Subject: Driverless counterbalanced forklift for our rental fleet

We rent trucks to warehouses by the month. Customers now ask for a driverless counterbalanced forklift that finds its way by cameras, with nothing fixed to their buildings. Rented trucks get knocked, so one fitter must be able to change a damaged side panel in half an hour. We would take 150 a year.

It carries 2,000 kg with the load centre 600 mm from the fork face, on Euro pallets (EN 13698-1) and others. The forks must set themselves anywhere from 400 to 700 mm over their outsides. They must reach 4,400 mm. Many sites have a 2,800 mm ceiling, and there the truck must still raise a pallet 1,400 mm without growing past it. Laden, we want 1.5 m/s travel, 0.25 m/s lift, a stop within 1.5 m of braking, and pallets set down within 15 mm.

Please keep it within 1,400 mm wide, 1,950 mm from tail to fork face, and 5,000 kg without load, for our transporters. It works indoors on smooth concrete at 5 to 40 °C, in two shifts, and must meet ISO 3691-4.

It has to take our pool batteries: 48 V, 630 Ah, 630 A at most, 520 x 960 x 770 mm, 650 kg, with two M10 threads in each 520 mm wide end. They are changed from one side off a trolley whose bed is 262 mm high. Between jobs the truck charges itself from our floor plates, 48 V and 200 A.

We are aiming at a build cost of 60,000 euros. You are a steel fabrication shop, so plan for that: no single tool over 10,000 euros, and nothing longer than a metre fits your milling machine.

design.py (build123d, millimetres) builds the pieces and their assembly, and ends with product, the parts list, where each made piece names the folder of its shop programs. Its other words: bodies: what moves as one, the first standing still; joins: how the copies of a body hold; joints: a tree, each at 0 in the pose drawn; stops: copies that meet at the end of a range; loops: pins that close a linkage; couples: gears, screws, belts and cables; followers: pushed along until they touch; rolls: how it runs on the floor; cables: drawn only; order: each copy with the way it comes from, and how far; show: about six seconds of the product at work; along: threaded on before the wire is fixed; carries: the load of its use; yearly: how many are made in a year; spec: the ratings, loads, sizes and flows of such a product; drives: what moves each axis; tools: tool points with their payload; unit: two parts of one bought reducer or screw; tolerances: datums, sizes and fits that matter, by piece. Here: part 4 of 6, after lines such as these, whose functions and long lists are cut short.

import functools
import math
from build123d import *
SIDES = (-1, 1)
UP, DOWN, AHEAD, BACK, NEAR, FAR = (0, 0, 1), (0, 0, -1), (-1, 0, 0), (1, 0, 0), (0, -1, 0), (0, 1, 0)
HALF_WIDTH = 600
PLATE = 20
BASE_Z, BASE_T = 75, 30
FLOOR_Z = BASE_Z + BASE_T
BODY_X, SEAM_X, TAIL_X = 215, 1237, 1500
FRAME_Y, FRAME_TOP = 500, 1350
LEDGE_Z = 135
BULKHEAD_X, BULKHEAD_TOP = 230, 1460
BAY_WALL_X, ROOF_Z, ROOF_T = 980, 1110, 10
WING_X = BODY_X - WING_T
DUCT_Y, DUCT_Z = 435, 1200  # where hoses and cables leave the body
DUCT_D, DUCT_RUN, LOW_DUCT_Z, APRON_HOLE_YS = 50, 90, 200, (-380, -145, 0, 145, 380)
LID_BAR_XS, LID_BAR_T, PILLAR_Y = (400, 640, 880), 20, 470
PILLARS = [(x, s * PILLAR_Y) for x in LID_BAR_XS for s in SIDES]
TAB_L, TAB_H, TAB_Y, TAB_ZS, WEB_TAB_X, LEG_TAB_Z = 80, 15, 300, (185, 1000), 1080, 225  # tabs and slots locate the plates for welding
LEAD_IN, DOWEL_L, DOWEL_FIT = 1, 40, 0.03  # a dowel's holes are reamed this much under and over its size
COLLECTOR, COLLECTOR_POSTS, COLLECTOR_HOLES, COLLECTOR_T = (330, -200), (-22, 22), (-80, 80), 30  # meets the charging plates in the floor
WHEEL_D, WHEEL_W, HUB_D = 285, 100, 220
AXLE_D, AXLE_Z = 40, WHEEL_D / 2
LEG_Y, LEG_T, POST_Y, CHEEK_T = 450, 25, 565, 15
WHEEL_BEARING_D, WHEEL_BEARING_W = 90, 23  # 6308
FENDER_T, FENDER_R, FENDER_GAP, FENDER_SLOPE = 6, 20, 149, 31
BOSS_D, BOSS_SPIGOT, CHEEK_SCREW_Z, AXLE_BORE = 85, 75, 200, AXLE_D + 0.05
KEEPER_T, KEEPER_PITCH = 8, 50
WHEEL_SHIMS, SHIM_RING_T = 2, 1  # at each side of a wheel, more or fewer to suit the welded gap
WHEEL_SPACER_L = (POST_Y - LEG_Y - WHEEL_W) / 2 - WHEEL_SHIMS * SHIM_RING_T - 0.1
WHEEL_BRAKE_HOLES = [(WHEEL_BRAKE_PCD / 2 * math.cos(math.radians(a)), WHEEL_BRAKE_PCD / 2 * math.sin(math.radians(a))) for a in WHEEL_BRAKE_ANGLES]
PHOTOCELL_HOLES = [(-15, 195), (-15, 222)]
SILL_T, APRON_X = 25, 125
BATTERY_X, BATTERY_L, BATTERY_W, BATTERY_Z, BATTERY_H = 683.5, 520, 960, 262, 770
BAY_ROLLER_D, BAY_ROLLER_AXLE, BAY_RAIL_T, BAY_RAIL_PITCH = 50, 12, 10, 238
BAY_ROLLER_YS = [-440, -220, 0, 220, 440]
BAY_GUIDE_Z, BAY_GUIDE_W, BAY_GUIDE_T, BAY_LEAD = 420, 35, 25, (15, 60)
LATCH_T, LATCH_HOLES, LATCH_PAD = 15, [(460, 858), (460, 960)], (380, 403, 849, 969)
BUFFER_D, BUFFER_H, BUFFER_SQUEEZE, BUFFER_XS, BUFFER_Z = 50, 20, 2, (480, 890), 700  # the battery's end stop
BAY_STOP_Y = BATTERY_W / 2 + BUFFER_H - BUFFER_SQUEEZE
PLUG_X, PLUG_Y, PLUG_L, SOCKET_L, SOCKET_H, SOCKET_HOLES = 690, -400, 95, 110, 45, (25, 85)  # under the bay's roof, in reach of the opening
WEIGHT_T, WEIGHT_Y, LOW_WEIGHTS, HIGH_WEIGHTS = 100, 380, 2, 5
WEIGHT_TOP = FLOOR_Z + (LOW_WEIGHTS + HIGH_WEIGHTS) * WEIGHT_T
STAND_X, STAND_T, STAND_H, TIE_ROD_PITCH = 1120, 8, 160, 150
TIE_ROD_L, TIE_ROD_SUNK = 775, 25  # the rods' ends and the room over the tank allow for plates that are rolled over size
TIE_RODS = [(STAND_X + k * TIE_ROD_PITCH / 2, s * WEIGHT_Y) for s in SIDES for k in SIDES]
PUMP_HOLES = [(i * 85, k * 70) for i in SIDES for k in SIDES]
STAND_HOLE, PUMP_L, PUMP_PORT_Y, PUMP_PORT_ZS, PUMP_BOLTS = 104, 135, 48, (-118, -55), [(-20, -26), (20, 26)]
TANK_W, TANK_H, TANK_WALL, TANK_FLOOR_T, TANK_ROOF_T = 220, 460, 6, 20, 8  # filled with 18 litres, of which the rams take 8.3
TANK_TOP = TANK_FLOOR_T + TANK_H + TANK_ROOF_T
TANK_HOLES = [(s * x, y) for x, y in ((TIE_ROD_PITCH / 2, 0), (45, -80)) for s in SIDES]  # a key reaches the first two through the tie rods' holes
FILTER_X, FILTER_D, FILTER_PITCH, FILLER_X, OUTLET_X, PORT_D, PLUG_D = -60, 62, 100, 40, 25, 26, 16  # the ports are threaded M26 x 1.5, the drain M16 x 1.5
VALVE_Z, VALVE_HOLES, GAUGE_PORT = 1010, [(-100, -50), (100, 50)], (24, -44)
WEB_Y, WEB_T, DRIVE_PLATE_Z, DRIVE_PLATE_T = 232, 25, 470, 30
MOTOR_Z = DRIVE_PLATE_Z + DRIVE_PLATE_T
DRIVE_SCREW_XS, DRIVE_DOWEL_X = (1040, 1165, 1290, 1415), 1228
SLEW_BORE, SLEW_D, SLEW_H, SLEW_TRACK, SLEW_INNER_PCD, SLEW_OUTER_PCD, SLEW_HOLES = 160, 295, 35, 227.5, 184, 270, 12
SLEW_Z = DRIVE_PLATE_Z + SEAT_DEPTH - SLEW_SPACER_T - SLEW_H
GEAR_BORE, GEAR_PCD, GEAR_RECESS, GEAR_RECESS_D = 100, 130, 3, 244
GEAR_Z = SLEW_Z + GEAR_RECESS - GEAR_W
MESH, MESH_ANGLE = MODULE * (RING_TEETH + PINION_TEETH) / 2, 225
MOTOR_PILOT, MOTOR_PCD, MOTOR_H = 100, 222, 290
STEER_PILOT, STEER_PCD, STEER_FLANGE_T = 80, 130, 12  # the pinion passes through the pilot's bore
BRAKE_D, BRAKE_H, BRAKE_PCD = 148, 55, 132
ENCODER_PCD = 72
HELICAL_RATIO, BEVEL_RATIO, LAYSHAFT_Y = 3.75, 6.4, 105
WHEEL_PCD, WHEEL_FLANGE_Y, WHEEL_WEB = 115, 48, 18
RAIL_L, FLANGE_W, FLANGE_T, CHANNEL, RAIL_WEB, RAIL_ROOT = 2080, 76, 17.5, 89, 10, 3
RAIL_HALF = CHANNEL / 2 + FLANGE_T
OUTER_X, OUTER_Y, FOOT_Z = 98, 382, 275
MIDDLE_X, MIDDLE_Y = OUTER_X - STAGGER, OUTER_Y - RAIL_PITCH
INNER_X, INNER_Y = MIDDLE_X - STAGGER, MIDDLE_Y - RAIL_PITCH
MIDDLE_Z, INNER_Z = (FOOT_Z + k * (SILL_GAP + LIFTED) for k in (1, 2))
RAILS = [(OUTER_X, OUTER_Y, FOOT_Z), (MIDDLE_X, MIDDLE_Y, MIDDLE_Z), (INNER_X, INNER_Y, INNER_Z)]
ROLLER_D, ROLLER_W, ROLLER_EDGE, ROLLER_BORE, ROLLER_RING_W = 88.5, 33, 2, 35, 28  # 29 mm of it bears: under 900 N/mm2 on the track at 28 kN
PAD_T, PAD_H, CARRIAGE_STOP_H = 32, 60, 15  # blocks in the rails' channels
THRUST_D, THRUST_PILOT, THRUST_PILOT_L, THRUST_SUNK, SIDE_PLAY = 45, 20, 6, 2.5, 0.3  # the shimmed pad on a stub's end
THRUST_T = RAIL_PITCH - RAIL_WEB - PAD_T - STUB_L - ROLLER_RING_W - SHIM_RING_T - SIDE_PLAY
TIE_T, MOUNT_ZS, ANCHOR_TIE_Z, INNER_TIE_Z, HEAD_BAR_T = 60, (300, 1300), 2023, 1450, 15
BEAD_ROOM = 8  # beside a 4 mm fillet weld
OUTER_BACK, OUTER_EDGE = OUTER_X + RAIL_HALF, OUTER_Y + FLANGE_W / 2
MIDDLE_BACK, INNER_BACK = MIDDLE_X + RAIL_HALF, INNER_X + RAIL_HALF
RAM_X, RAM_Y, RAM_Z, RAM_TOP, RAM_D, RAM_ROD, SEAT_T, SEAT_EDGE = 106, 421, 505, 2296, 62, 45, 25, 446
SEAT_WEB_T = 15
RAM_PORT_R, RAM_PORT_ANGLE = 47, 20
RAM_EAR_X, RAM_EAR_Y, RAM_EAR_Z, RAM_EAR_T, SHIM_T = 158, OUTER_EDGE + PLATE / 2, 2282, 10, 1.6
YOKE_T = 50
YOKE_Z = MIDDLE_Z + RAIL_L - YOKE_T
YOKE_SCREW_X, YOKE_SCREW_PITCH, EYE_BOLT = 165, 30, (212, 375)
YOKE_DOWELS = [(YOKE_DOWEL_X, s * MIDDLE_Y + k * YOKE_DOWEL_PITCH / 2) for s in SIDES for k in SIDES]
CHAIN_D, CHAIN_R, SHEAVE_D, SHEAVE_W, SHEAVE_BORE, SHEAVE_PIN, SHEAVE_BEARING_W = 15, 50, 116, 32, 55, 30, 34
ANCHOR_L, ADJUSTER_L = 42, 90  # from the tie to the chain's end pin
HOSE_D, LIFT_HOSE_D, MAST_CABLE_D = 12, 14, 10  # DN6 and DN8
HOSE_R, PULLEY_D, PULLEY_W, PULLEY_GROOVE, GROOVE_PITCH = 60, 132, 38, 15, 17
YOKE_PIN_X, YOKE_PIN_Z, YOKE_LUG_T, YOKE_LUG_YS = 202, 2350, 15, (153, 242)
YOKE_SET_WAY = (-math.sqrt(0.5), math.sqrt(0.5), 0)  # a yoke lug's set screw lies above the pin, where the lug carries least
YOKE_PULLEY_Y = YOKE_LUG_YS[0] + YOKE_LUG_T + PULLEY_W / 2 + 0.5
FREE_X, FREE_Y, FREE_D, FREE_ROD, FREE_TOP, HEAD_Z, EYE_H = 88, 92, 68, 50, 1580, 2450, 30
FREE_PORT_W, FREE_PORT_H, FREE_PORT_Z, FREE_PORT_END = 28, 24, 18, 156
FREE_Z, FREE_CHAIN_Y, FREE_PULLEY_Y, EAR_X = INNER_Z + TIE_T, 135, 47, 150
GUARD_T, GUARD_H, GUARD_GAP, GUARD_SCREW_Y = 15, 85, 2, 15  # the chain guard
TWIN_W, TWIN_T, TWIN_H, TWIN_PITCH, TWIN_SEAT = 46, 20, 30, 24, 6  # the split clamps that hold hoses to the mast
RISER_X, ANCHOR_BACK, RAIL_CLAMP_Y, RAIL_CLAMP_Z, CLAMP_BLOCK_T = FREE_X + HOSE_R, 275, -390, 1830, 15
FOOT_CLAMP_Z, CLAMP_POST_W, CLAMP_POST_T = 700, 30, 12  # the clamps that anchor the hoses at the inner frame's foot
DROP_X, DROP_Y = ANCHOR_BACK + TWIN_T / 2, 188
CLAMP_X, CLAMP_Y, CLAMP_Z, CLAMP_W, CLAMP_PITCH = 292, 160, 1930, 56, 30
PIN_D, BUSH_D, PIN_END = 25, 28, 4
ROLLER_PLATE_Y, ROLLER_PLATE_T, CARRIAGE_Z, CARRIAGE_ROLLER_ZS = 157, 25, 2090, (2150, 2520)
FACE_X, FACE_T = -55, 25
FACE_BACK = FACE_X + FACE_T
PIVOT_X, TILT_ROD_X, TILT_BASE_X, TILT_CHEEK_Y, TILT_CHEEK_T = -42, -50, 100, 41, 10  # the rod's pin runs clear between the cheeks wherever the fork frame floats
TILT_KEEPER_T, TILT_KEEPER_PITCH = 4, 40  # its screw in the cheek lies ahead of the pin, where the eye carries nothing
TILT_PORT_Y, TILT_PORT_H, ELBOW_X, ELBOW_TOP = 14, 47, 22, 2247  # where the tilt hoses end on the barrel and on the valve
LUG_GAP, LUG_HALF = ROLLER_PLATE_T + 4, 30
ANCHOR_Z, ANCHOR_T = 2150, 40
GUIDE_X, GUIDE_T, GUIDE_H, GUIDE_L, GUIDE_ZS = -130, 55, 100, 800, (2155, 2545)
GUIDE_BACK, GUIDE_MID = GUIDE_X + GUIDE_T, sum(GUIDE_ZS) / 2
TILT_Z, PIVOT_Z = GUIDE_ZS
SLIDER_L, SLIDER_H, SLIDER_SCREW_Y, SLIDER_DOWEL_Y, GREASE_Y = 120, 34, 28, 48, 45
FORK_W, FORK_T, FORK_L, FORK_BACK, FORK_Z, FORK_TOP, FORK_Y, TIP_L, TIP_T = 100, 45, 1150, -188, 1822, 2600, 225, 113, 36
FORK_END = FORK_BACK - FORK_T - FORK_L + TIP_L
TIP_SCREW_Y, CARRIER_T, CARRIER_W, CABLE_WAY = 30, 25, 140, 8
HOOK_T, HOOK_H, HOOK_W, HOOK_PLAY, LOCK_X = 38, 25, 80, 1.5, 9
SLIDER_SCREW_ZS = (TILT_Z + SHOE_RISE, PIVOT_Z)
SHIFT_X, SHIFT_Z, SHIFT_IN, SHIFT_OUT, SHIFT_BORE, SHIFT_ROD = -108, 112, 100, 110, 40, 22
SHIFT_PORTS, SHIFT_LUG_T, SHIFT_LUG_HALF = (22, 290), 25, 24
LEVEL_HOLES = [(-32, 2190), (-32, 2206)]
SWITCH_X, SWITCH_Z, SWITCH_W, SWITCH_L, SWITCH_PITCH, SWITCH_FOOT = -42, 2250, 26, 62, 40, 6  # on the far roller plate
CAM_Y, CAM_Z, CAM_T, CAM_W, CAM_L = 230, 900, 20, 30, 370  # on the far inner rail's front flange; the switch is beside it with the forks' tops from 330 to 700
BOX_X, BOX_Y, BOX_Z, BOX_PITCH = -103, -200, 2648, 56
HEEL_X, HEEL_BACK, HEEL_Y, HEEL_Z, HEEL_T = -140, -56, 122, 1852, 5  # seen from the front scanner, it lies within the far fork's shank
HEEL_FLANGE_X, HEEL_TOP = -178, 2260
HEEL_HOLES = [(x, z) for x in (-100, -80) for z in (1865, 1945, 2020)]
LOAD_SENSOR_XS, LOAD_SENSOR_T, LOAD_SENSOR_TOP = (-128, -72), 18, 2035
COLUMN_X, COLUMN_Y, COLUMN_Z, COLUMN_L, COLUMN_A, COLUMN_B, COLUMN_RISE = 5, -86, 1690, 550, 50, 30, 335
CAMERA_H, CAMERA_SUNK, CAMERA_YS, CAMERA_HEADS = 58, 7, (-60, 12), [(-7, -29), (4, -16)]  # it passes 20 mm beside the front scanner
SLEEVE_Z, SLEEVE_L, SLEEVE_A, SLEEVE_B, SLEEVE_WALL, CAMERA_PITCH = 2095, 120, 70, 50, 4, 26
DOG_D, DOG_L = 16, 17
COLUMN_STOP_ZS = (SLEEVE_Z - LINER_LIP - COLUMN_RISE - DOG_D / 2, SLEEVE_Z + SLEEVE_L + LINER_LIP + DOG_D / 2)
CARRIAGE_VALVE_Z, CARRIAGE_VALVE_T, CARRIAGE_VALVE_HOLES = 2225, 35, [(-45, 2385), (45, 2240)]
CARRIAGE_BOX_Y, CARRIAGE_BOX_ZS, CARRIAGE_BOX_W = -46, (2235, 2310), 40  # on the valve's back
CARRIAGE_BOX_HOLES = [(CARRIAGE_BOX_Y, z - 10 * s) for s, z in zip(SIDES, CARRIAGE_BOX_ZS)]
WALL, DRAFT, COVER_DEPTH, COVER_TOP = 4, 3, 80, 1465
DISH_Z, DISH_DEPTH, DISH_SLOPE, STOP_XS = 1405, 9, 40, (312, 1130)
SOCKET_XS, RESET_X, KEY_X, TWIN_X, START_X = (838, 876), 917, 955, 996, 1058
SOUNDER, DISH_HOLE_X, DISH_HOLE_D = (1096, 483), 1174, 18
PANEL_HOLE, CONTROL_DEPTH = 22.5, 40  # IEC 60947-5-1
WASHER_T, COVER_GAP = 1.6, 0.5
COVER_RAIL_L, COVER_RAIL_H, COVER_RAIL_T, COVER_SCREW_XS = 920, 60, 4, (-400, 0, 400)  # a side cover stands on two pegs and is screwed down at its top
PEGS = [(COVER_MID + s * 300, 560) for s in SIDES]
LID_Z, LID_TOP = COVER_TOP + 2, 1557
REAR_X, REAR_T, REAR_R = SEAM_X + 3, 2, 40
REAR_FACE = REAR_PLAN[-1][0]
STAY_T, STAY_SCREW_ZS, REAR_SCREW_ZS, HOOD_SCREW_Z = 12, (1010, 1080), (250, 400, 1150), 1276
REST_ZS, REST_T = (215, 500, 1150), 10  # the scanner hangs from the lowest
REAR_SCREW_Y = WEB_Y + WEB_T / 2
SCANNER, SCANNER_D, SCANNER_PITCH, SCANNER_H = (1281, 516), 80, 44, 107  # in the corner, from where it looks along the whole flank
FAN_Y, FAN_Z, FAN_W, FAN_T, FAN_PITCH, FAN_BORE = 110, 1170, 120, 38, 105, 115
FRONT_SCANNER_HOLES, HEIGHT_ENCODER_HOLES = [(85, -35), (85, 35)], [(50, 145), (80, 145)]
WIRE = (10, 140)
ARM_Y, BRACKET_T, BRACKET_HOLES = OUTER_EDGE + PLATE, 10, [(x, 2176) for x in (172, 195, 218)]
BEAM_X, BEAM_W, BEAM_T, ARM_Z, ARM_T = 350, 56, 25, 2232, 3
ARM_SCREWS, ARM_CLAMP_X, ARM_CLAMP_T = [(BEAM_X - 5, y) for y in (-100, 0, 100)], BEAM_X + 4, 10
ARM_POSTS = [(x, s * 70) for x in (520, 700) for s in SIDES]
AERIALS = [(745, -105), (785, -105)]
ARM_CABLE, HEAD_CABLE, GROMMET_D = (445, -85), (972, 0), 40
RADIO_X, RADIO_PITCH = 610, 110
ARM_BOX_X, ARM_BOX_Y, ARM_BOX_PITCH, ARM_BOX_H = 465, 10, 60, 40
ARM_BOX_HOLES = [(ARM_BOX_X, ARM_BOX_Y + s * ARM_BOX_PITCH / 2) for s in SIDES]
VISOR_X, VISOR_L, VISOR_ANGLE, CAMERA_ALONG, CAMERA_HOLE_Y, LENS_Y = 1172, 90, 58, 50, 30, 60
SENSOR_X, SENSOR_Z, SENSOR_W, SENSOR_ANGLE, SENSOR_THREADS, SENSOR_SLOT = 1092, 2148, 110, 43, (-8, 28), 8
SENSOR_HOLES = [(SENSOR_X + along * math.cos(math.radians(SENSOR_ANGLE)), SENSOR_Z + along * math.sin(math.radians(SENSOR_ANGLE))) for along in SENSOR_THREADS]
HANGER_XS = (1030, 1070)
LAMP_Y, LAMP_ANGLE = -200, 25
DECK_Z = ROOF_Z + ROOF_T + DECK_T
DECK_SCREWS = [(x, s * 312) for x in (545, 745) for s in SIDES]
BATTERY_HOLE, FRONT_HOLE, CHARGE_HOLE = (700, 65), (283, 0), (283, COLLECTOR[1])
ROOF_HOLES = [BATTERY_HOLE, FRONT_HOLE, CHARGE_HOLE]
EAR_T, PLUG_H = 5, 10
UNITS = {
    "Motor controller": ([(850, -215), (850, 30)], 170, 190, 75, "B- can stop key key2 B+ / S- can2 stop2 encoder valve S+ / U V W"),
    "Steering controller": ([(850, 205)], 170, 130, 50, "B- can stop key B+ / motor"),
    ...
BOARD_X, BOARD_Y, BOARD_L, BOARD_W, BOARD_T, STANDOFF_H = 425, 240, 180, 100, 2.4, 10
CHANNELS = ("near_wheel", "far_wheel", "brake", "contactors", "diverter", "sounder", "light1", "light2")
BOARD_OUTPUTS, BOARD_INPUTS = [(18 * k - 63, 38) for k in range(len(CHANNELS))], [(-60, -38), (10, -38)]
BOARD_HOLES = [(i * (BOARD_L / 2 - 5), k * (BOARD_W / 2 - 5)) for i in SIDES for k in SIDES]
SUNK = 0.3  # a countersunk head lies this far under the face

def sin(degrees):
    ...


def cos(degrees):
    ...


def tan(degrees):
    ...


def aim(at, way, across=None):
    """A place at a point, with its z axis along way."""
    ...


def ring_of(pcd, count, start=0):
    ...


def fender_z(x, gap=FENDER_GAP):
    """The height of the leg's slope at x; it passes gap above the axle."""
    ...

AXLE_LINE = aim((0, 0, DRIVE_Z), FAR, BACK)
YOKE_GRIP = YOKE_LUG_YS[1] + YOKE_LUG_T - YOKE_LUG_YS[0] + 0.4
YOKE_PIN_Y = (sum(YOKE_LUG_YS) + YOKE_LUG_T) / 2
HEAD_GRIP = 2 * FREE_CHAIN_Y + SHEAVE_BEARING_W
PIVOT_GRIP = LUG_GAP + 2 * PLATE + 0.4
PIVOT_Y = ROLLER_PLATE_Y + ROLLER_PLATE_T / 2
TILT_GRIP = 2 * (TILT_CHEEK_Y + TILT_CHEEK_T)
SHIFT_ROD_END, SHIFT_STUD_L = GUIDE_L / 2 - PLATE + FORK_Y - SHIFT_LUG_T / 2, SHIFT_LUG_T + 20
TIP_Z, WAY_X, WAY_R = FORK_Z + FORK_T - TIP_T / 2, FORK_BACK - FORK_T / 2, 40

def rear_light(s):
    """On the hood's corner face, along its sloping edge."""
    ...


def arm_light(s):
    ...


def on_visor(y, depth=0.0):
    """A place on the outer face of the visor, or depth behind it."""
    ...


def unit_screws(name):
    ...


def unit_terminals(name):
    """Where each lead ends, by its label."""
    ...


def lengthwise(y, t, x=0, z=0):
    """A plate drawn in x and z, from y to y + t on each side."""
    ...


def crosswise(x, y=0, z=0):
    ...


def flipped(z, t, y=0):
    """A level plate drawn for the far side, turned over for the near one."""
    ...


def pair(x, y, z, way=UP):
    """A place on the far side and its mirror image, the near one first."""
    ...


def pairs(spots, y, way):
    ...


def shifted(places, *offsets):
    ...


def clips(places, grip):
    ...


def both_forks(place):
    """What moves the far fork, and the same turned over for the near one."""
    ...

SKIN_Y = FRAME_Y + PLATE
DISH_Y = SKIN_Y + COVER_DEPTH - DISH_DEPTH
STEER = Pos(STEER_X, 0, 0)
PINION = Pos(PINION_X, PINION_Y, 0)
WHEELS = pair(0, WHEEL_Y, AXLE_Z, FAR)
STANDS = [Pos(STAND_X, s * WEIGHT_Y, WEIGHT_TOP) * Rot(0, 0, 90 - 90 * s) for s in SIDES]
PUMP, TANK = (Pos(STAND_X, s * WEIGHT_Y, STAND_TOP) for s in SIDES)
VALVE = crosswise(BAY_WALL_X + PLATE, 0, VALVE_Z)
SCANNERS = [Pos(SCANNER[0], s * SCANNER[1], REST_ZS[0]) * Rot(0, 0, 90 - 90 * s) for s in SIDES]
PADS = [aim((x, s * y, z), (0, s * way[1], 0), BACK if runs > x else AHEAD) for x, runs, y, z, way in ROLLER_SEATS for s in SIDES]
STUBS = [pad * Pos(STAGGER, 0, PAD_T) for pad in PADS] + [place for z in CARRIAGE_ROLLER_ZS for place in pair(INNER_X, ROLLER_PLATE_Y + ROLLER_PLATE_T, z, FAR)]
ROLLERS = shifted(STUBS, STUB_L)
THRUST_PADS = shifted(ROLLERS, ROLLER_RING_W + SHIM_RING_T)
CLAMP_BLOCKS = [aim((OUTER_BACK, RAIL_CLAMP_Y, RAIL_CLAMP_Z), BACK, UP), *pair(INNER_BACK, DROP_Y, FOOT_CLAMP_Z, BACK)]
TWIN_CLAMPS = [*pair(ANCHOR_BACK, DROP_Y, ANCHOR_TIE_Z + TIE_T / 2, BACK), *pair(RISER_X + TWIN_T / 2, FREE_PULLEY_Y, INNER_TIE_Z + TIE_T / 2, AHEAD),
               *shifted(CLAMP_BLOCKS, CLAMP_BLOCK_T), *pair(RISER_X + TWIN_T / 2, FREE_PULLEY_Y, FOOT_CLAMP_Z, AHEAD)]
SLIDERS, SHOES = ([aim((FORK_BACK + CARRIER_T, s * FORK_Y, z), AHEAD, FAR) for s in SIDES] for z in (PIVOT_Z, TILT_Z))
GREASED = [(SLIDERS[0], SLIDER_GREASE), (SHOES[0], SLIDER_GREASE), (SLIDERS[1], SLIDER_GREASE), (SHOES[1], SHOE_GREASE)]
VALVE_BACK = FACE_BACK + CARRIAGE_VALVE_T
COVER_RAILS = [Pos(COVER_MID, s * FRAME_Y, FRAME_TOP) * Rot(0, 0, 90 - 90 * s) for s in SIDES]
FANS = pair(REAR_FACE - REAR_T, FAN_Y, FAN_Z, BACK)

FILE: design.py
FILTER = TANK * Pos(FILTER_X, 0, TANK_TOP)
SHEAVES = [*pair(YOKE_PIN_X, INNER_Y, YOKE_PIN_Z, FAR), *pair(FREE_X, FREE_CHAIN_Y, HEAD_Z, FAR)]
PULLEYS = [*pair(YOKE_PIN_X, YOKE_PULLEY_Y, YOKE_PIN_Z, FAR), *pair(FREE_X, FREE_PULLEY_Y, HEAD_Z, FAR)]
YOKE_PINS = pair(YOKE_PIN_X, YOKE_PIN_Y, YOKE_PIN_Z, FAR)
HEAD = aim((FREE_X, 0, HEAD_Z), FAR, BACK)
PIVOTS = [*pair(PIVOT_X, PIVOT_Y, PIVOT_Z, FAR), aim((TILT_ROD_X, 0, TILT_Z), FAR, BACK)]
TILT_BASE = aim((TILT_BASE_X, 0, TILT_Z), FAR, BACK)
TILT_RAM = aim((TILT_BASE_X, 0, TILT_Z), AHEAD, UP)
MAIN_RAMS = [Pos(RAM_X, s * RAM_Y, RAM_Z) * Rot(0, 0, s * RAM_PORT_ANGLE) for s in SIDES]
SHIFT_RAMS = both_forks(aim((SHIFT_X, PLATE - GUIDE_L / 2, GUIDE_MID + SHIFT_Z), FAR, DOWN))
ADJUSTERS = [*pair(YOKE_PIN_X + CHAIN_R, INNER_Y, ANCHOR_TIE_Z + TIE_T), *pair(FREE_X + CHAIN_R, FREE_CHAIN_Y, INNER_TIE_Z + TIE_T)]
ANCHORS = [*pair(YOKE_PIN_X - CHAIN_R, INNER_Y, FREE_Z), *pair(FREE_X - CHAIN_R, FREE_CHAIN_Y, ANCHOR_Z + ANCHOR_T)]
HEIGHT_SWITCH = aim((SWITCH_X, ROLLER_PLATE_Y + ROLLER_PLATE_T, SWITCH_Z), FAR, UP)
JUNCTION = aim((BOX_X, BOX_Y, BOX_Z), AHEAD, FAR)
COLUMN = Pos(COLUMN_X, COLUMN_Y, COLUMN_Z)
DOGS = [aim((COLUMN_X + COLUMN_A / 2, COLUMN_Y, z), BACK) for z in COLUMN_STOP_ZS]
BUTTON_XS = (*SOCKET_XS, RESET_X, KEY_X, TWIN_X, START_X)
STOPS = pairs([(x, DISH_Z) for x in STOP_XS], DISH_Y, FAR)
BUTTONS = [aim((x, -DISH_Y, DISH_Z), NEAR, BACK) for x in BUTTON_XS]
HORN = aim((SOUNDER[0], -SKIN_Y - COVER_DEPTH, SOUNDER[1]), NEAR, BACK)

PLACES = {
    "Base plate": [Pos(0, 0, BASE_Z)],
    "Side frame": lengthwise(FRAME_Y, PLATE),
    "Bulkhead": [crosswise(BULKHEAD_X)],
    "Bay wall": [crosswise(BAY_WALL_X)],
    "Bay roof": [Pos(0, 0, ROOF_Z)],
    "Cover pillar": [Pos(x, y, ROOF_Z + ROOF_T) for x, y in PILLARS],
    "Ledge": flipped(LEDGE_Z, PLATE),
    "Cover peg": [Pos(x, s * y, LEDGE_Z) for s in SIDES for x, y in PEGS],
    "Corner rest": [flipped(z, REST_T)[side] for side in (0, 1) for z in REST_ZS],
    "Wing": [Rot(0, 0, 180) * crosswise(-BODY_X), crosswise(WING_X)],
    "Side post": lengthwise(POST_Y, PLATE),
    "Leg cheek": lengthwise(POST_Y + PLATE, CHEEK_T),
    "Axle boss": pair(0, POST_Y, AXLE_Z, FAR),
    "Fender": lengthwise(LEG_Y, POST_Y + PLATE - LEG_Y),
    "Inner leg": lengthwise(LEG_Y - LEG_T, LEG_T),
    "Mast sill": [Pos(0, 0, FOOT_Z - SILL_T)],
    "Apron": [crosswise(APRON_X)],
    "Roof grommet": [Pos(x, y, ROOF_Z) for x, y in ROOF_HOLES],
    "Wall grommet": [aim((BULKHEAD_X, 0, LOW_DUCT_Z), BACK), *[aim((APRON_X + PLATE, y, LOW_DUCT_Z), AHEAD) for y in APRON_HOLE_YS]],
    "Slot grommet": pair(BULKHEAD_X, DUCT_Y, DUCT_Z, BACK),
    "Drive web": lengthwise(WEB_Y, WEB_T),
    "Drive dowel": pair(DRIVE_DOWEL_X, REAR_SCREW_Y, DRIVE_PLATE_Z - DOWEL_L / 2),
    "Roller rail": [crosswise(BATTERY_X + k * BAY_RAIL_PITCH - BAY_RAIL_T / 2) for k in (-1, 0, 1)],
    "Battery guide": [Pos(2 * BATTERY_X - BAY_WALL_X + BAY_GUIDE_W, 0, BAY_GUIDE_Z + BAY_GUIDE_T) * Rot(0, 180, 0), Pos(BAY_WALL_X - BAY_GUIDE_W, 0, BAY_GUIDE_Z)],
    "Battery stop": lengthwise(BAY_STOP_Y, PLATE)[1:],
    "Battery buffer": [aim((x, BAY_STOP_Y, BUFFER_Z), NEAR) for x in BUFFER_XS],
    "Bay roller": [aim((BATTERY_X + s * BAY_RAIL_PITCH / 2, y, BATTERY_Z - BAY_ROLLER_D / 2), BACK, UP) for s in SIDES for y in BAY_ROLLER_YS],
    "Battery": [Pos(BATTERY_X, 0, BATTERY_Z)],
    "Battery plug": [Pos(PLUG_X, PLUG_Y, ROOF_Z)],
    "Battery latch": lengthwise(BATTERY_W / 2, LATCH_T)[:1],
    "Latch pad": lengthwise(BATTERY_W / 2 + LATCH_T, 0)[:1],
    "Charging collector": [Pos(*COLLECTOR, BASE_Z)],
    "Low counterweight": [Pos(0, s * WEIGHT_Y, FLOOR_Z + k * WEIGHT_T) for s in SIDES for k in range(LOW_WEIGHTS)],
    "Counterweight": [flipped(FLOOR_Z + (LOW_WEIGHTS + k) * WEIGHT_T, WEIGHT_T, WEIGHT_Y)[side] for side in (0, 1) for k in range(HIGH_WEIGHTS)],
    "Stand": STANDS,
    "Tie washer": [Pos(x, y, WEIGHT_TOP + STAND_T) for x, y in TIE_RODS],
    "Tie nut": [Pos(x, y, WEIGHT_TOP + STAND_T + 3) for x, y in TIE_RODS],
    "Rear stay": lengthwise(REAR_SCREW_Y - STAY_T / 2, STAY_T),
    "Pump motor": [PUMP],
    "Gear pump": [PUMP],
    "Tank floor": [TANK],
    "Oil tank": shifted([TANK], TANK_FLOOR_T),
    "Tank roof": shifted([TANK], TANK_FLOOR_T + TANK_H),
    "Tank outlet": [TANK * aim((OUTLET_X, 0, 0), DOWN)],
    "Drain plug": [TANK * aim((-OUTLET_X, 0, 0), DOWN)],
    "Breather cap": [TANK * Pos(FILLER_X, 0, TANK_TOP)],
    "Return filter": [FILTER],
    "Valve block": [VALVE],
    "Pressure sensor": [VALVE * Pos(*GAUGE_PORT, 70)],
    "Wheel hub": WHEELS,
    "Tyre tread": WHEELS,
    "Wheel brake": WHEELS,
    "Wheel brake discs": WHEELS,
    "Wheel inner ring": shifted(WHEELS, -WHEEL_W / 2, WHEEL_W / 2 - WHEEL_BEARING_W),
    "Wheel outer ring": shifted(WHEELS, -WHEEL_W / 2, WHEEL_W / 2 - WHEEL_BEARING_W),
    "Bearing spacer": shifted(WHEELS, WHEEL_BEARING_W - WHEEL_W / 2),
    "Wheel spacer": [wheel * Rot(turn, 0, 0) * Pos(0, 0, WHEEL_W / 2) for wheel in WHEELS for turn in (180, 0)],
    "Wheel shim": [wheel * Rot(turn, 0, 0) * Pos(0, 0, WHEEL_W / 2 + WHEEL_SPACER_L + k * SHIM_RING_T) for wheel in WHEELS for k in range(WHEEL_SHIMS) for turn in (180, 0)],
    "Wheel axle": pair(0, LEG_Y - LEG_T, AXLE_Z, NEAR),
    "Axle keeper": lengthwise(LEG_Y - LEG_T - KEEPER_T, KEEPER_T),
    "Drive plate": [STEER * Pos(0, 0, DRIVE_PLATE_Z)],
    "Slew spacer": [STEER * Pos(0, 0, SLEW_Z + SLEW_H)],
    "Slew inner ring": [STEER * Pos(0, 0, SLEW_Z)],
    "Slew outer ring": [STEER * Pos(0, 0, SLEW_Z)],
    "Ring gear": [STEER * Pos(0, 0, GEAR_Z)],
    "Pinion": [PINION * Pos(0, 0, GEAR_Z) * Rot(0, 0, MESH_ANGLE)],
    "Steering motor": [PINION * Pos(0, 0, MOTOR_Z)],
    "Steering shaft": [PINION * Pos(0, 0, MOTOR_Z) * Rot(0, 0, MESH_ANGLE)],
    "Pinion clip": [PINION * Pos(0, 0, GEAR_Z - 1.25)],
    "Gearbox housing": [STEER],
    "Gearbox input": [STEER],
    "Gearbox layshaft": [STEER * Pos(0, LAYSHAFT_Y, 0)],
    "Gearbox output": [STEER * AXLE_LINE],
    "Drive wheel centre": [STEER * AXLE_LINE],
    "Drive wheel tread": [STEER * AXLE_LINE],
    "Traction stator": [STEER * Pos(0, 0, MOTOR_Z)],
    "Traction rotor": [STEER * Pos(0, 0, MOTOR_Z)],
    "Brake body": [STEER * Pos(0, 0, MOTOR_Z + MOTOR_H)],
    "Brake disc": [STEER * Pos(0, 0, MOTOR_Z + MOTOR_H)],
    "Motor encoder": [STEER * Pos(0, 0, MOTOR_Z + MOTOR_H + BRAKE_H)],
    "Mast rail": [Pos(x, s * y, z) for x, y, z in RAILS for s in SIDES],
    "Stub pad": PADS,
    "Carriage stop": pair(INNER_X, INNER_Y - RAIL_WEB / 2, INNER_Z + RAIL_L - CARRIAGE_STOP_H / 2, NEAR),
    "Roller stub": STUBS,
    "Roller inner ring": ROLLERS,
    "Mast roller": ROLLERS,
    "Thrust shim": shifted(ROLLERS, ROLLER_RING_W),
    "Thrust pad": THRUST_PADS,
    "Mounting tie": [Pos(0, 0, z) for z in MOUNT_ZS],
    "Mast dowel": [aim((BULKHEAD_X + TAB_H - DOWEL_L, 0, z + TIE_T / 2), BACK) for z in MOUNT_ZS],
    "Mast washer": [aim((BULKHEAD_X + PLATE, s * OUTER_Y, z + TIE_T / 2), BACK) for z in MOUNT_ZS for s in SIDES],
    "Anchor tie": [Pos(0, 0, ANCHOR_TIE_Z)],
    "Tie cheek": lengthwise(OUTER_EDGE, PLATE),
    "Top tie": [aim((300, -OUTER_EDGE, 2243), FAR, BACK)],
    "Clamp hanger": lengthwise(CLAMP_Y - 8, 8),
    "Hose clamp": pair(CLAMP_X, CLAMP_Y + CLAMP_W / 2, CLAMP_Z),
    "Clamp block": CLAMP_BLOCKS,
    "Clamp post": pair(RISER_X + TWIN_T / 2, FREE_PULLEY_Y, FREE_Z),
    "Twin clamp": TWIN_CLAMPS,
    "Ram seat": flipped(RAM_Z - SEAT_T, SEAT_T),
    "Seat web": lengthwise(OUTER_EDGE - BEAD_ROOM - SEAT_WEB_T, SEAT_WEB_T),
    "Main ram barrel": MAIN_RAMS,
    "Main ram rod": MAIN_RAMS,
    "Ram shim": pair(RAM_EAR_X, RAM_EAR_Y, RAM_EAR_Z - SHIM_T),
    "Middle tie": [Pos(0, 0, MIDDLE_Z)],
    "Yoke seat": pair(MIDDLE_BACK, MIDDLE_Y, YOKE_Z),
    "Yoke dowel": [Pos(x, y, YOKE_Z - DOWEL_L / 2) for x, y in YOKE_DOWELS],
    "Yoke": [Pos(0, 0, YOKE_Z)],
    "Yoke lug": [lengthwise(y, YOKE_LUG_T, YOKE_PIN_X, YOKE_PIN_Z)[side] for side in (0, 1) for y in YOKE_LUG_YS],
    "Yoke pin": YOKE_PINS,
    "Yoke clip": clips(YOKE_PINS, YOKE_GRIP),
    "Eye bolt": pair(*EYE_BOLT, YOKE_Z + YOKE_T),
    "Chain sheave": SHEAVES,
    "Sheave inner ring": shifted(SHEAVES, -SHEAVE_BEARING_W / 2),
    "Sheave outer ring": shifted(SHEAVES, -SHEAVE_BEARING_W / 2),
    "Hose pulley": PULLEYS,
    "Chain anchor": ANCHORS,
    "Chain adjuster": ADJUSTERS,
    "Adjuster nut": ADJUSTERS + [place * aim((0, 0, -TIE_T), DOWN) for place in ADJUSTERS],
    "Inner foot": [Pos(0, 0, INNER_Z)],
    "Inner tie": [Pos(0, 0, INNER_TIE_Z)],
    "Ear dowel": pair(EAR_X, FREE_Y, INNER_TIE_Z + TIE_T - DOWEL_L / 2),
    "Inner head": [aim((INNER_BACK - FLANGE_T / 2, FLANGE_W / 2 - INNER_Y, INNER_Z + RAIL_L - 30), FAR, BACK)],
    "Switch cam": [Pos(INNER_X - RAIL_HALF - CAM_T / 2, CAM_Y, CAM_Z)],
    "Free ram barrel": pair(FREE_X, FREE_Y, FREE_Z),
    "Free ram rod": pair(FREE_X, FREE_Y, FREE_Z),
    "Head shaft": [HEAD],
    "Head clip": clips([HEAD], HEAD_GRIP),
    "Chain guard": [crosswise(FREE_X - GUARD_T / 2, 0, HEAD_Z)],
    "Pulley spacer": shifted([HEAD], PULLEY_W / 2 + 0.5 - FREE_PULLEY_Y),
    "Roller plate": lengthwise(ROLLER_PLATE_Y, ROLLER_PLATE_T),
    "Carriage plate": [crosswise(FACE_X)],
    "Tilt cheek": lengthwise(TILT_CHEEK_Y, TILT_CHEEK_T),
    "Anchor block": pair(FACE_BACK, FREE_CHAIN_Y, ANCHOR_Z),
    "Pivot bush": shifted(PIVOTS[:2], -ROLLER_PLATE_T / 2),
    "Pivot pin": PIVOTS,
    "Pivot clip": clips(PIVOTS, PIVOT_GRIP),
    "Tilt pin": [TILT_BASE],
    "Tilt keeper": shifted([TILT_BASE], TILT_GRIP / 2),
    "Tilt barrel": [TILT_RAM],
    "Tilt rod": [TILT_RAM],
    "Carriage valve": [crosswise(FACE_BACK)],
    "Carriage box": [crosswise(VALVE_BACK)],
    "Height switch": [HEIGHT_SWITCH],
    "Camera sleeve": [Pos(COLUMN_X, COLUMN_Y, SLEEVE_Z)],
    "Sleeve liner": [aim((COLUMN_X, COLUMN_Y, z), way, BACK) for z, way in ((SLEEVE_Z, DOWN), (SLEEVE_Z + SLEEVE_L, UP))],
    "Camera column": [COLUMN],
    "Column dog": DOGS,
    "Pallet camera": [COLUMN],
    "Fork guide": [aim((GUIDE_X, 0, z), AHEAD, FAR) for z in GUIDE_ZS],
    "End plate": both_forks(lengthwise(GUIDE_L / 2 - PLATE, PLATE, 0, GUIDE_MID)[0])[::-1],
    "Pivot lug": [lengthwise(y, PLATE, PIVOT_X, PIVOT_Z)[side] for side in (0, 1) for y in (PIVOT_Y - LUG_GAP / 2 - PLATE, PIVOT_Y + LUG_GAP / 2)],
    "Tilt lug": lengthwise(LUG_GAP / 2, PLATE, TILT_ROD_X, TILT_Z),
    "Heel bracket": [Pos()],
    "Load sensor": [Pos()],
    "Box post": [crosswise(BOX_X, BOX_Y, BOX_Z)],
    "Junction box": [JUNCTION],
    "Level sensor": lengthwise(GUIDE_L / 2, 0)[:1],
    "Shift barrel": SHIFT_RAMS,
    "Shift rod": SHIFT_RAMS,
    "Shift washer": [ram * Pos(0, 0, -PLATE - 3) for ram in SHIFT_RAMS],
    "Shift nut": shifted(SHIFT_RAMS, SHIFT_ROD_END + SHIFT_LUG_T),
    "Shift lug": both_forks(lengthwise(FORK_Y - SHIFT_LUG_T / 2, SHIFT_LUG_T, SHIFT_X, GUIDE_MID + SHIFT_Z)[1]),
    "Fork carrier": [crosswise(FORK_BACK, s * FORK_Y) for s in SIDES],
    "Floating slider": SLIDERS[:1],
    "Guiding shoe": SHOES[:1],
    "Fork slider": SLIDERS[1:],
    "Fork shoe": SHOES[1:],
    "Slider dowel": [aim((FORK_BACK + 2, s * FORK_Y + k * SLIDER_DOWEL_Y, z), BACK) for s, z in zip(SIDES, SLIDER_SCREW_ZS) for k in SIDES],
    "Grease nipple": [place * aim((k * SLIDER_L / 2, *at), (k, 0, 0)) for place, at in GREASED for k in SIDES],
    "Fork": lengthwise(FORK_Y, 0),
    "Fork tip": pair(FORK_END, FORK_Y, TIP_Z),
    "Control cover": lengthwise(SKIN_Y, 0)[:1],
    "Side cover": [aim((0, SKIN_Y, 0), FAR, AHEAD)],
    "Cover rail": COVER_RAILS,
    "Rail washer": [rail * Pos(x, PLATE / 2, COVER_RAIL_T) for rail in COVER_RAILS for x in COVER_SCREW_XS],
    "Top cover": [Pos()],
    "Lid bar": [Pos(x, 0, LID_TOP - WALL) for x in LID_BAR_XS],
    "Rear hood": [Pos()],
    "Rear cover": [Pos()],
    "Fan": FANS,
    "Rear light": [rear_light(s) for s in SIDES],
    "Stop collar": STOPS,
    "Stop button": shifted(STOPS, 2),
    "Service socket": BUTTONS[:2],
    "Reset button": BUTTONS[2:3],
    "Key switch": BUTTONS[3:4],
    "Twin button": BUTTONS[4:5],
    "Start button": BUTTONS[5:],
    "Sounder": [HORN],
    "Ring nut": shifted([*STOPS, *BUTTONS, HORN], -WALL),
    "Cover washer": [*[Pos(x, y, LID_TOP) for x, y in PILLARS], *pair(REAR_FACE, REAR_SCREW_Y, HOOD_SCREW_Z, BACK)],
    "Reflector": [aim((-70, s * (LEG_Y + 60), fender_z(-70, FENDER_GAP + FENDER_T)), (-sin(FENDER_SLOPE), 0, cos(FENDER_SLOPE)), FAR) for s in SIDES],
    "Rear scanner": SCANNERS,
    "Front scanner": [Pos(0, 0, FOOT_Z - SILL_T)],
    "Height encoder": [Pos(0, 0, FOOT_Z - SILL_T)],
    "Leg photocell": lengthwise(LEG_Y - LEG_T - 18, 18),
    "Arm bracket": lengthwise(ARM_Y, BRACKET_T),
    "Arm beam": [Pos(BEAM_X, 0, ARM_Z)],
    "Arm floor": [Pos()],
    "Arm clamp": [Pos(ARM_CLAMP_X, 0, ARM_Z + ARM_T)],
    "Arm hood": [Pos()],
    "Grommet": [Pos(x, y, ARM_Z) for x, y in (ARM_CABLE, HEAD_CABLE)],
    "Hood post": [Pos(x, y, ARM_Z + ARM_T) for x, y in ARM_POSTS],
    "Arm light": [arm_light(s) for s in SIDES],
    "Sensor hanger": [Pos()],
    "Hanger nut": [aim((x, 0, ARM_Z - ARM_T), DOWN) for x in HANGER_XS],
    "Sensor head": [Pos(SENSOR_X, 0, SENSOR_Z) * Rot(0, -SENSOR_ANGLE, 0)],
    "Navigation camera": [on_visor(0, ARM_T)],
    "Aerial": [Pos(x, y, ARM_Z) for x, y in AERIALS],
    "Aerial nut": [Pos(x, y, ARM_Z + ARM_T) for x, y in AERIALS],
    "Radio": [Pos(RADIO_X, 0, ARM_Z + ARM_T)],
    "Arm box": [Pos(ARM_BOX_X, ARM_BOX_Y, ARM_Z + ARM_T)],
    "Spot lamp": [Pos(BEAM_X, LAMP_Y, ARM_Z - BEAM_T)],
    "Electrical plate": [Pos(0, 0, ROOF_Z + ROOF_T)],
    **{name: [Pos(x, y, DECK_Z) for x, y in spots] for name, (spots, *_) in UNITS.items()},
    "Standoff": [Pos(BOARD_X + x, BOARD_Y + y, DECK_Z) for x, y in BOARD_HOLES],
    "Output board": [Pos(BOARD_X, BOARD_Y, DECK_Z + STANDOFF_H)],
}

CAP, BUTTON, FLAT = "ISO4762", "ISO7380", "ISO10642"
SCREWS = {
    "Cheek screw": ((BUTTON, 6, 25), pair(0, HALF_WIDTH, CHEEK_SCREW_Z, FAR)),
    "Keeper screw": ((CAP, 10, 25), pairs([(0, AXLE_Z), (KEEPER_PITCH, AXLE_Z)], LEG_Y - LEG_T - KEEPER_T, NEAR)),
    "Wheel brake screw": ((CAP, 10, 40), pairs([(x, AXLE_Z + z) for x, z in WHEEL_BRAKE_HOLES], LEG_Y - LEG_T, NEAR)),
    "Photocell screw": ((CAP, 4, 30), pairs(PHOTOCELL_HOLES, LEG_Y - LEG_T - 18, NEAR)),
    "Sill screw": ((CAP, 6, 35), [Pos(x, y, FOOT_Z) for x, y in FRONT_SCANNER_HOLES + HEIGHT_ENCODER_HOLES]),
    "Scanner screw": ((CAP, 6, 20), [place * Pos(s * SCANNER_PITCH / 2, 0, REST_T) for place in SCANNERS for s in SIDES]),
    "Latch screw": ((CAP, 10, 30), [aim((x, -BATTERY_W / 2 - LATCH_T, z), NEAR) for x, z in LATCH_HOLES]),
    "Collector screw": ((CAP, 8, 45), [Pos(*COLLECTOR) * aim((0, y, BASE_Z - COLLECTOR_T), DOWN) for y in COLLECTOR_HOLES]),
    "Socket screw": ((CAP, 8, 55), [aim((PLUG_X + x, PLUG_Y, ROOF_Z - SOCKET_H), DOWN) for x in SOCKET_HOLES]),
    "Tie rod": (("ROD", 20, TIE_ROD_L), [Pos(x, y, FLOOR_Z - TIE_ROD_SUNK + TIE_ROD_L) for x, y in TIE_RODS]),
    "Stay screw": ((CAP, 6, 35), [aim((BAY_WALL_X, s * REAR_SCREW_Y, z), AHEAD) for s in SIDES for z in STAY_SCREW_ZS]),
    "Pump screw": ((CAP, 8, 25), [PUMP * Pos(x, y, 14) for x, y in PUMP_HOLES]),
    "Pump bolt": ((CAP, 10, 150), [PUMP * aim((x, y, -PUMP_L), DOWN) for x, y in PUMP_BOLTS]),
    "Tank screw": ((CAP, 8, 16), [TANK * aim((x, y, -STAND_T), DOWN) for x, y in TANK_HOLES]),
    "Filter screw": ((CAP, 6, 16), [FILTER * Pos(0, s * FILTER_PITCH / 2, 8) for s in SIDES]),
    "Valve screw": ((CAP, 8, 90), [VALVE * Pos(y, z, 70) for y, z in VALVE_HOLES]),
    "Wheel screw": ((CAP, 12, 35), [STEER * AXLE_LINE * aim((x, y, WHEEL_FLANGE_Y - WHEEL_WEB), DOWN) for x, y in ring_of(WHEEL_PCD, 5)]),

    "Gear screw": ((CAP, 12, 45), [STEER * Pos(x, y, SLEW_Z - GEAR_RECESS) for x, y in ring_of(GEAR_PCD, 6)]),
    "Outer ring screw": ((CAP, 10, 45), [STEER * Pos(x, y, SLEW_Z + SLEW_H - 10.8) for x, y in ring_of(SLEW_OUTER_PCD, SLEW_HOLES)]),
    "Inner ring screw": ((FLAT, 10, 60), [STEER * Pos(x, y, MOTOR_Z - SUNK) for x, y in ring_of(SLEW_INNER_PCD, SLEW_HOLES)]),
    "Steering screw": ((CAP, 8, 30), [PINION * Pos(x, y, MOTOR_Z + STEER_FLANGE_T) for x, y in ring_of(STEER_PCD, 4)]),
    "Motor screw": ((CAP, 10, 35), [STEER * Pos(x, y, MOTOR_Z + 14) for x, y in ring_of(MOTOR_PCD, 4, 45)]),
    "Brake screw": ((CAP, 6, 65), [STEER * Pos(x, y, MOTOR_Z + MOTOR_H + BRAKE_H) for x, y in ring_of(BRAKE_PCD, 3)]),
    "Encoder screw": ((CAP, 4, 12), [STEER * Pos(x, y, MOTOR_Z + MOTOR_H + BRAKE_H + 3) for x, y in ring_of(ENCODER_PCD, 2, 90)]),
    "Drive screw": ((CAP, 12, 50), [Pos(x, s * REAR_SCREW_Y, MOTOR_Z) for s in SIDES for x in DRIVE_SCREW_XS]),
    "Mast screw": ((CAP, 20, 55), shifted(PLACES["Mast washer"], 3)),
    "Thrust screw": ((FLAT, 8, 20), shifted(THRUST_PADS, THRUST_T - THRUST_SUNK)),
    "Ram set screw": (("ISO4026", 8, 12), pair(RAM_X, RAM_Y + 12.4 + 12, RAM_Z - SEAT_T / 2, FAR)),
    "Ram screw": ((CAP, 8, 25), pair(RAM_EAR_X, RAM_EAR_Y, RAM_EAR_Z + RAM_EAR_T)),
    "Yoke screw": ((CAP, 16, 80), [*pair(RAM_X, RAM_Y, YOKE_Z + YOKE_T), *[Pos(YOKE_SCREW_X, s * MIDDLE_Y + k * YOKE_SCREW_PITCH / 2, YOKE_Z + YOKE_T) for s in SIDES for k in SIDES]]),
    "Foot screw": ((FLAT, 12, 80), pair(FREE_X, FREE_Y, INNER_Z + SUNK, DOWN)),
    "Head set screw": (("ISO4026", 8, 12), pair(FREE_X, FREE_Y, HEAD_Z + SHEAVE_PIN / 2 + 12)),
    "Guard screw": ((CAP, 6, 65), pair(FREE_X, FREE_Y + GUARD_SCREW_Y, HEAD_Z + GUARD_H)),
    "Pin set screw": (("ISO4026", 6, 10), [
        *[lug * aim((0, 0, YOKE_LUG_T / 2), YOKE_SET_WAY) * Pos(0, 0, SHEAVE_PIN / 2 + 10) for lug in PLACES["Yoke lug"]],
        *[lug * aim((0, PIN_D / 2 + 10, PLATE / 2), FAR) for lug in PLACES["Pivot lug"] + PLACES["Tilt lug"]]]),
    "Tilt keeper screw": ((FLAT, 5, 12), [PLACES["Tilt keeper"][0] * Pos(x, 0, TILT_KEEPER_T - SUNK) for x in (0, -TILT_KEEPER_PITCH)]),
    "Clamp screw": ((CAP, 6, 65), pairs([(CLAMP_X + 12, CLAMP_Z + k * CLAMP_PITCH / 2) for k in SIDES], CLAMP_Y + CLAMP_W, FAR)),
    "Twin clamp screw": ((CAP, 6, 25), shifted(TWIN_CLAMPS, TWIN_T - TWIN_SEAT)),
    "Manifold screw": ((CAP, 8, 40), [aim((FACE_X, y, z), AHEAD) for y, z in CARRIAGE_VALVE_HOLES]),
    "Carriage box screw": ((CAP, 4, 50), [aim((VALVE_BACK + CARRIAGE_BOX_W, y, z), BACK) for y, z in CARRIAGE_BOX_HOLES]),
    "Dog screw": ((BUTTON, 6, 30), shifted(DOGS, DOG_L)),
    "Camera screw": ((CAP, 6, 65), [COLUMN * aim((s * CAMERA_PITCH / 2, 0, CAMERA_SUNK - CAMERA_H), DOWN) for s in SIDES]),
    "Shift screw": ((CAP, 16, 45), [ram * aim((0, 0, -PLATE - 3), DOWN) for ram in SHIFT_RAMS]),
    "Slider screw": ((FLAT, 12, 50), [aim((FORK_BACK + SUNK, s * FORK_Y + k * SLIDER_SCREW_Y, z), AHEAD) for s in SIDES for z in SLIDER_SCREW_ZS for k in SIDES]),
    "Fork lock screw": ((CAP, 16, 35), pair(FORK_BACK + LOCK_X, FORK_Y, FORK_TOP)),  # its tip stands in the carrier's notch
    "Tip screw": ((CAP, 8, 30), [aim((FORK_END - 15, s * FORK_Y + k * TIP_SCREW_Y, TIP_Z), AHEAD) for s in SIDES for k in SIDES]),
    "Heel screw": ((CAP, 4, 12), [aim((x, HEEL_Y, z), NEAR) for x, z in HEEL_HOLES]),
    "Box screw": ((CAP, 5, 35), [JUNCTION * Pos(s * BOX_PITCH / 2, 0, 28) for s in SIDES]),
    "Level screw": ((CAP, 4, 25), [aim((x, -GUIDE_L / 2 - 14, z), NEAR) for x, z in LEVEL_HOLES]),
    "Switch screw": ((CAP, 5, 16), [HEIGHT_SWITCH * Pos(k * SWITCH_PITCH / 2, 0, SWITCH_FOOT) for k in SIDES]),
    "Rail screw": ((CAP, 6, 16), shifted(PLACES["Rail washer"], WASHER_T)),
    "Fan screw": ((BUTTON, 4, 12), [fan * Pos(i * FAN_PITCH / 2, k * FAN_PITCH / 2, REAR_T) for fan in FANS for i in SIDES for k in SIDES]),
    "Rear screw": ((BUTTON, 6, 16), [aim((REAR_FACE, s * REAR_SCREW_Y, z), BACK) for s in SIDES for z in REAR_SCREW_ZS]),
    "Lid screw": ((BUTTON, 6, 40), shifted(PLACES["Cover washer"][:-2], WASHER_T)),
    "Hood screw": ((BUTTON, 6, 16), shifted(PLACES["Cover washer"][-2:], WASHER_T)),
    "Bracket screw": ((BUTTON, 8, 25), pairs(BRACKET_HOLES, ARM_Y + BRACKET_T, FAR)),
    "Arm screw": ((CAP, 8, 30), [Pos(x, y, ARM_Z + ARM_T + ARM_CLAMP_T) for x, y in ARM_SCREWS]),
    "Post screw": ((BUTTON, 8, 20), [aim((x, y, ARM_Z), DOWN) for x, y in ARM_POSTS]),
    "Hanger screw": ((CAP, 5, 16), [Pos(x, 0, ARM_Z + ARM_T) for x in HANGER_XS]),
    "Sensor screw": ((BUTTON, 5, 12), pairs(SENSOR_HOLES, SENSOR_W / 2 + ARM_T, FAR)),
    "Visor screw": ((BUTTON, 5, 12), [on_visor(s * CAMERA_HOLE_Y) for s in SIDES]),
    "Radio screw": ((BUTTON, 5, 12), [aim((RADIO_X + s * RADIO_PITCH / 2, 0, ARM_Z), DOWN) for s in SIDES]),
    "Arm box screw": ((BUTTON, 5, 12), [aim((x, y, ARM_Z), DOWN) for x, y in ARM_BOX_HOLES]),
    "Lamp screw": ((CAP, 8, 40), [Pos(BEAM_X, LAMP_Y, ARM_Z)]),
    "Plate screw": ((CAP, 8, 20), [Pos(x, y, DECK_Z) for x, y in DECK_SCREWS]),
    "Unit screw": ((CAP, 5, 12), [place * Pos(x, y, EAR_T) for name in UNITS for place in PLACES[name] for x, y in unit_screws(name)]),
    "Board screw": ((CAP, 3, 6), shifted(PLACES["Standoff"], STANDOFF_H + BOARD_T)),
}
PLACES |= {name: places for name, (_, places) in SCREWS.items()}


def copies(name, piece):
    return [place * piece for place in PLACES[name]]


# ---------------------------------------------------------------- chains, hoses and cables

def cable(d, *way, finish="black rubber", bend=3.5):
    """Runs through corners (x, y, z) or (x, y, z, radius); a name among them is the body that carries those after it. bend: the usual radius, in diameters."""
    corners, body = [], "chassis"
    for item in way:
        if isinstance(item, str):
            body = item
        else:
            corners.append((body, Vector(tuple(item)[:3]), (*item, bend * d)[3]))
    ways = [(b - a).normalized() for (_, a, _), (_, b, _) in zip(corners, corners[1:])]
    through = [(*corners[0][:2], ways[0])]
    for (body, at, radius), before, after in zip(corners[1:], ways, ways[1:]):
        half = before.get_angle(after) / 2
        through.append((body, at - before * radius * tan(half), before))
        if half > 25:
            through.append((body, at + (after - before).normalized() * radius * (1 / cos(half) - 1), (before + after).normalized()))
        through.append((body, at + after * radius * tan(half), after))
    through.append((*corners[-1][:2], ways[-1]))
    kept = [point for point, following in zip(through, through[1:]) if (following[1] - point[1]).length > d / 4] + through[-1:]
    return {"d": d, "finish": finish, "through": [[body, [round(v, 2) for v in at], [round(v, 4) for v in heading]] for body, at, heading in kept]}


def on(name, at=(0, 0, 0), copy=1):
    """A point of a piece, where that copy stands."""
    return tuple((PLACES[name][copy - 1] * Pos(at)).position)


def terminal(name, label, copy=1):
    return on(name, unit_terminals(name)[label], copy)


def board(label):
    pads = dict(zip(("supply", "inputs", *CHANNELS), BOARD_INPUTS + BOARD_OUTPUTS))
    return on("Output board", (*pads[label], BOARD_T))


def rise(at, z):
    """From a terminal straight up to a level."""
    return [at, (at[0], at[1], z)]


def link(d, start, end, z, *between, **more):
    """Up from one terminal, across at a level, and down onto the other."""
    return cable(d, *rise(start, z), *[(x, y, z) for x, y in between], *rise(end, z)[::-1], **more)


def over(x, y, z, r):
    """Half a turn over a sheave or pulley, from behind."""
    return [(x + k * r, y, z + r, r) for k in (1, -1)]


def feed(s, k, port_y):
    """From the valve block along the side of the electrics bay, to lane k of the bulkhead's slot."""
    x, z = BAY_WALL_X + PLATE + 22, LANES[k][1]
    return [*rise((x, s * port_y, VALVE_Z + 65), z), (x, s * 210, z), (900, s * DUCT_Y, z)]


def up_the_mast(s, k, strand, low):
    """From lane k up through two clamps, over the yoke's pulley, and down through the clamp that anchors it on the inner frame, to low above the foot."""
    (x, z), y, groove = LANES[k], s * (DROP_Y + SIDES[strand] * TWIN_PITCH / 2), s * (YOKE_PULLEY_Y + SIDES[strand] * GROOVE_PITCH / 2)
    return [(x, s * DUCT_Y, z), (x, s * DUCT_Y, 1625 + 45 * strand, 90), (CLAMP_X, y, 1755 + 45 * strand, 100), (CLAMP_X, y, CLAMP_Z + 41), (DROP_X, y, ANCHOR_TIE_Z - 16),
            (DROP_X, y, ANCHOR_TIE_Z + TIE_T + 10), (YOKE_PIN_X + HOSE_R, groove, 2170), "middle frame", *over(YOKE_PIN_X, groove, YOKE_PIN_Z, HOSE_R),
            "inner frame", (ANCHORED_X, y, FOOT_CLAMP_Z + TWIN_H), (ANCHORED_X, y, FREE_Z + low)]


def to_the_carriage(s, k, strand):
    """On from there, up through the clamps on the post and the inner tie, and over the free-lift pulley."""
    way = up_the_mast(s, k, strand, 68 - TWIN_PITCH * strand)
    riser, groove = (s * (FREE_PULLEY_Y - SIDES[strand] * pitch / 2) for pitch in (TWIN_PITCH, GROOVE_PITCH))
    return [*way, (RISER_X, riser, way[-1][2]), (RISER_X, riser, INNER_TIE_Z + TIE_T + 10), "ram head", *over(FREE_X, groove, HEAD_Z, HOSE_R), "carriage"]


def to_the_valve(k, strand):
    way, port_z = to_the_carriage(1, k, strand), CARRIAGE_VALVE_Z + 25
    x, y, *_ = way[-2]
    return [*way, (x, y, port_z + 23), (VALVE_BACK, y, port_z)]


def tilt_loop(s):
    """Up from the valve's elbow, through half a turn, and down onto the barrel; each end runs straight for its ferrule."""
    y, radius = s * TILT_PORT_Y, (TILT_BASE_X - ELBOW_X) / 2
    top = ELBOW_TOP + 42 + radius
    return cable(8, "carriage", (ELBOW_X, y, ELBOW_TOP), (ELBOW_X, y, top, radius), (TILT_BASE_X, y, top, radius), "tilt barrel", on("Tilt barrel", (TILT_PORT_H, y, 0)))


def to_the_front(d, start, level, at, *way):
    """Down through the battery bay's roof and out under the mast; at: across the hole, and above the duct's middle."""
    y, z = at
    return cable(d, *rise(start, level), (FRONT_HOLE[0] + z, y, level), (FRONT_HOLE[0] + z, y, LOW_DUCT_Z + z), *way)


def to_the_leg(d, start, level, s, z, *way):
    y = s * APRON_HOLE_YS[-1]
    return to_the_front(d, start, level, (s * 12, z), (215, s * 12, LOW_DUCT_Z + z), (185, y, LOW_DUCT_Z + z), *way)


def behind(control):
    """The plugs of a control: four stop buttons, the six of the strip, and the sounder."""
    return tuple(([*PLACES["Stop button"], *BUTTONS, HORN][control - 1] * Pos(0, 0, -CONTROL_DEPTH)).position)


def to_the_panel(d, start, level, control):
    x, y, z = behind(control)
    return cable(d, *rise(start, level), (x, y * 0.6, level), (x, y * 0.85, z), (x, y, z))


def looped(first, second):
    """From one control on to the next."""
    (x0, y, z), (x1, _, _) = behind(first), behind(second)
    step = math.copysign(4, x1 - x0)
    inward = y * (0.95 if abs(x1 - x0) < 100 else 0.93 if abs(x1 - x0) < 200 else 0.91)
    return cable(4, (x0 + step, y, z + 6), (x0 + step, inward, z + 6), (x1 - step, inward, z + 6), (x1 - step, y, z + 6))


def to_the_fork(s):
    """From the junction box in a hanging loop to the fork's top, and along the groove in its flank to its tip."""
    x, z, loop_x, top, groove = BOX_X - 14, BOX_Z - 21 - 5 * s, GUIDE_X - 18, FORK_TOP + 35, s * FORK_Y + (FORK_W - CABLE_WAY) / 2
    return cable(5, "fork frame", (x, BOX_Y + 38, z), (x, -100, z), (loop_x, s * 12, z), (loop_x, s * 12, 2270),
                 f"{NAMED[s]} fork", (loop_x, s * 145, 2270), (loop_x, s * 145, top), (WAY_X, groove, top), (WAY_X, groove, TIP_Z, WAY_R), (FORK_END, groove, TIP_Z))


def to_the_heel():
    """In a second hanging loop to the far carrier, and down the heel bracket to the load sensor."""
    x, z, loop_x, down_x, sensor = BOX_X - 14, BOX_Z + 16, GUIDE_X - 26, HEEL_FLANGE_X + 10, (-100, HEEL_Y + HEEL_T + LOAD_SENSOR_T / 2, LOAD_SENSOR_TOP)
    return cable(5, "fork frame", (x, BOX_Y + 38, z), (x, -130, z), (loop_x, -80, z), (loop_x, -22, z), (loop_x, -22, 2290),
                 "far fork", (loop_x, 112, 2290), (loop_x, 112, 2420), (down_x, 147, 2420), (down_x, 147, 2075), *rise(sensor, 2075)[::-1])


def from_the_radio(d, x, y, z, *way):
    return cable(d, *rise(on("Radio", (x, y, 42)), z), *way)


def fuse(label):
    return terminal("Main fuse", label)


def branch(label):
    return terminal("Fuse box", label)


def key_relay(label):
    return terminal("Key relay", label)


def plc(label):
    return terminal("Safety controller", label)


def switch(label):
    return terminal("Network switch", label)


def block(label):
    return terminal("Terminal block", label)


def pump(label):
    return terminal("Motor controller", label, 1)


def traction(label):
    return terminal("Motor controller", label, 2)


def steering(label):
    return terminal("Steering controller", label)


def contactor(circuit, label):
    return terminal("Main contactor", label, 1 + ("pump", "charge", "drive").index(circuit))


NAMED = {-1: "near", 1: "far"}
LANES = [(RAM_X + RAM_PORT_R * cos(RAM_PORT_ANGLE), 1160), (167, 1190), (185, 1215), (205, 1240)]  # x before the bulkhead, z in its slot
RED, ORANGE, GREEN = "#b8231c rubber", "#e8761c rubber", "#2f8f4e rubber"
MAST_BEND, ANCHORED_X = 4.3, INNER_BACK + CLAMP_BLOCK_T + TWIN_T / 2

CHAINS = [  # leaf chains BL544, which break at 66 kN and carry 12.5; their links are drawn as a round cord
    *[cable(CHAIN_D, on("Chain adjuster", (0, 0, ADJUSTER_L), k), "middle frame", *over(YOKE_PIN_X, s * INNER_Y, YOKE_PIN_Z, CHAIN_R), "inner frame", on("Chain anchor", (0, 0, ANCHOR_L), k), finish="blackened steel") for k, s in enumerate(SIDES, 1)],
    *[cable(CHAIN_D, "inner frame", on("Chain adjuster", (0, 0, ADJUSTER_L), k), "ram head", *over(FREE_X, s * FREE_CHAIN_Y, HEAD_Z, CHAIN_R), "carriage", on("Chain anchor", (0, 0, ANCHOR_L), k), finish="blackened steel") for k, s in enumerate(SIDES, 3)],
    cable(1.2, on("Height encoder", (*WIRE, 12)), "carriage", (*WIRE, ANCHOR_Z), finish="steel"),  # the height encoder's draw wire
]

SUCTION, PRESSURE = (on("Gear pump", (0, PUMP_PORT_Y, z)) for z in PUMP_PORT_ZS)
OUTLET, RETURN = on("Tank outlet", (0, 0, 20)), on("Return filter", (0, -43, 30))
CROSSOVER = [(RISER_X, y, FREE_Z + FREE_PORT_Z + z, 2 * HOSE_D) for y, z in ((FREE_PORT_W / 2 - FREE_Y, 0), (-45, 0), (0, 40), (45, 0), (FREE_Y - FREE_PORT_W / 2, 0))]
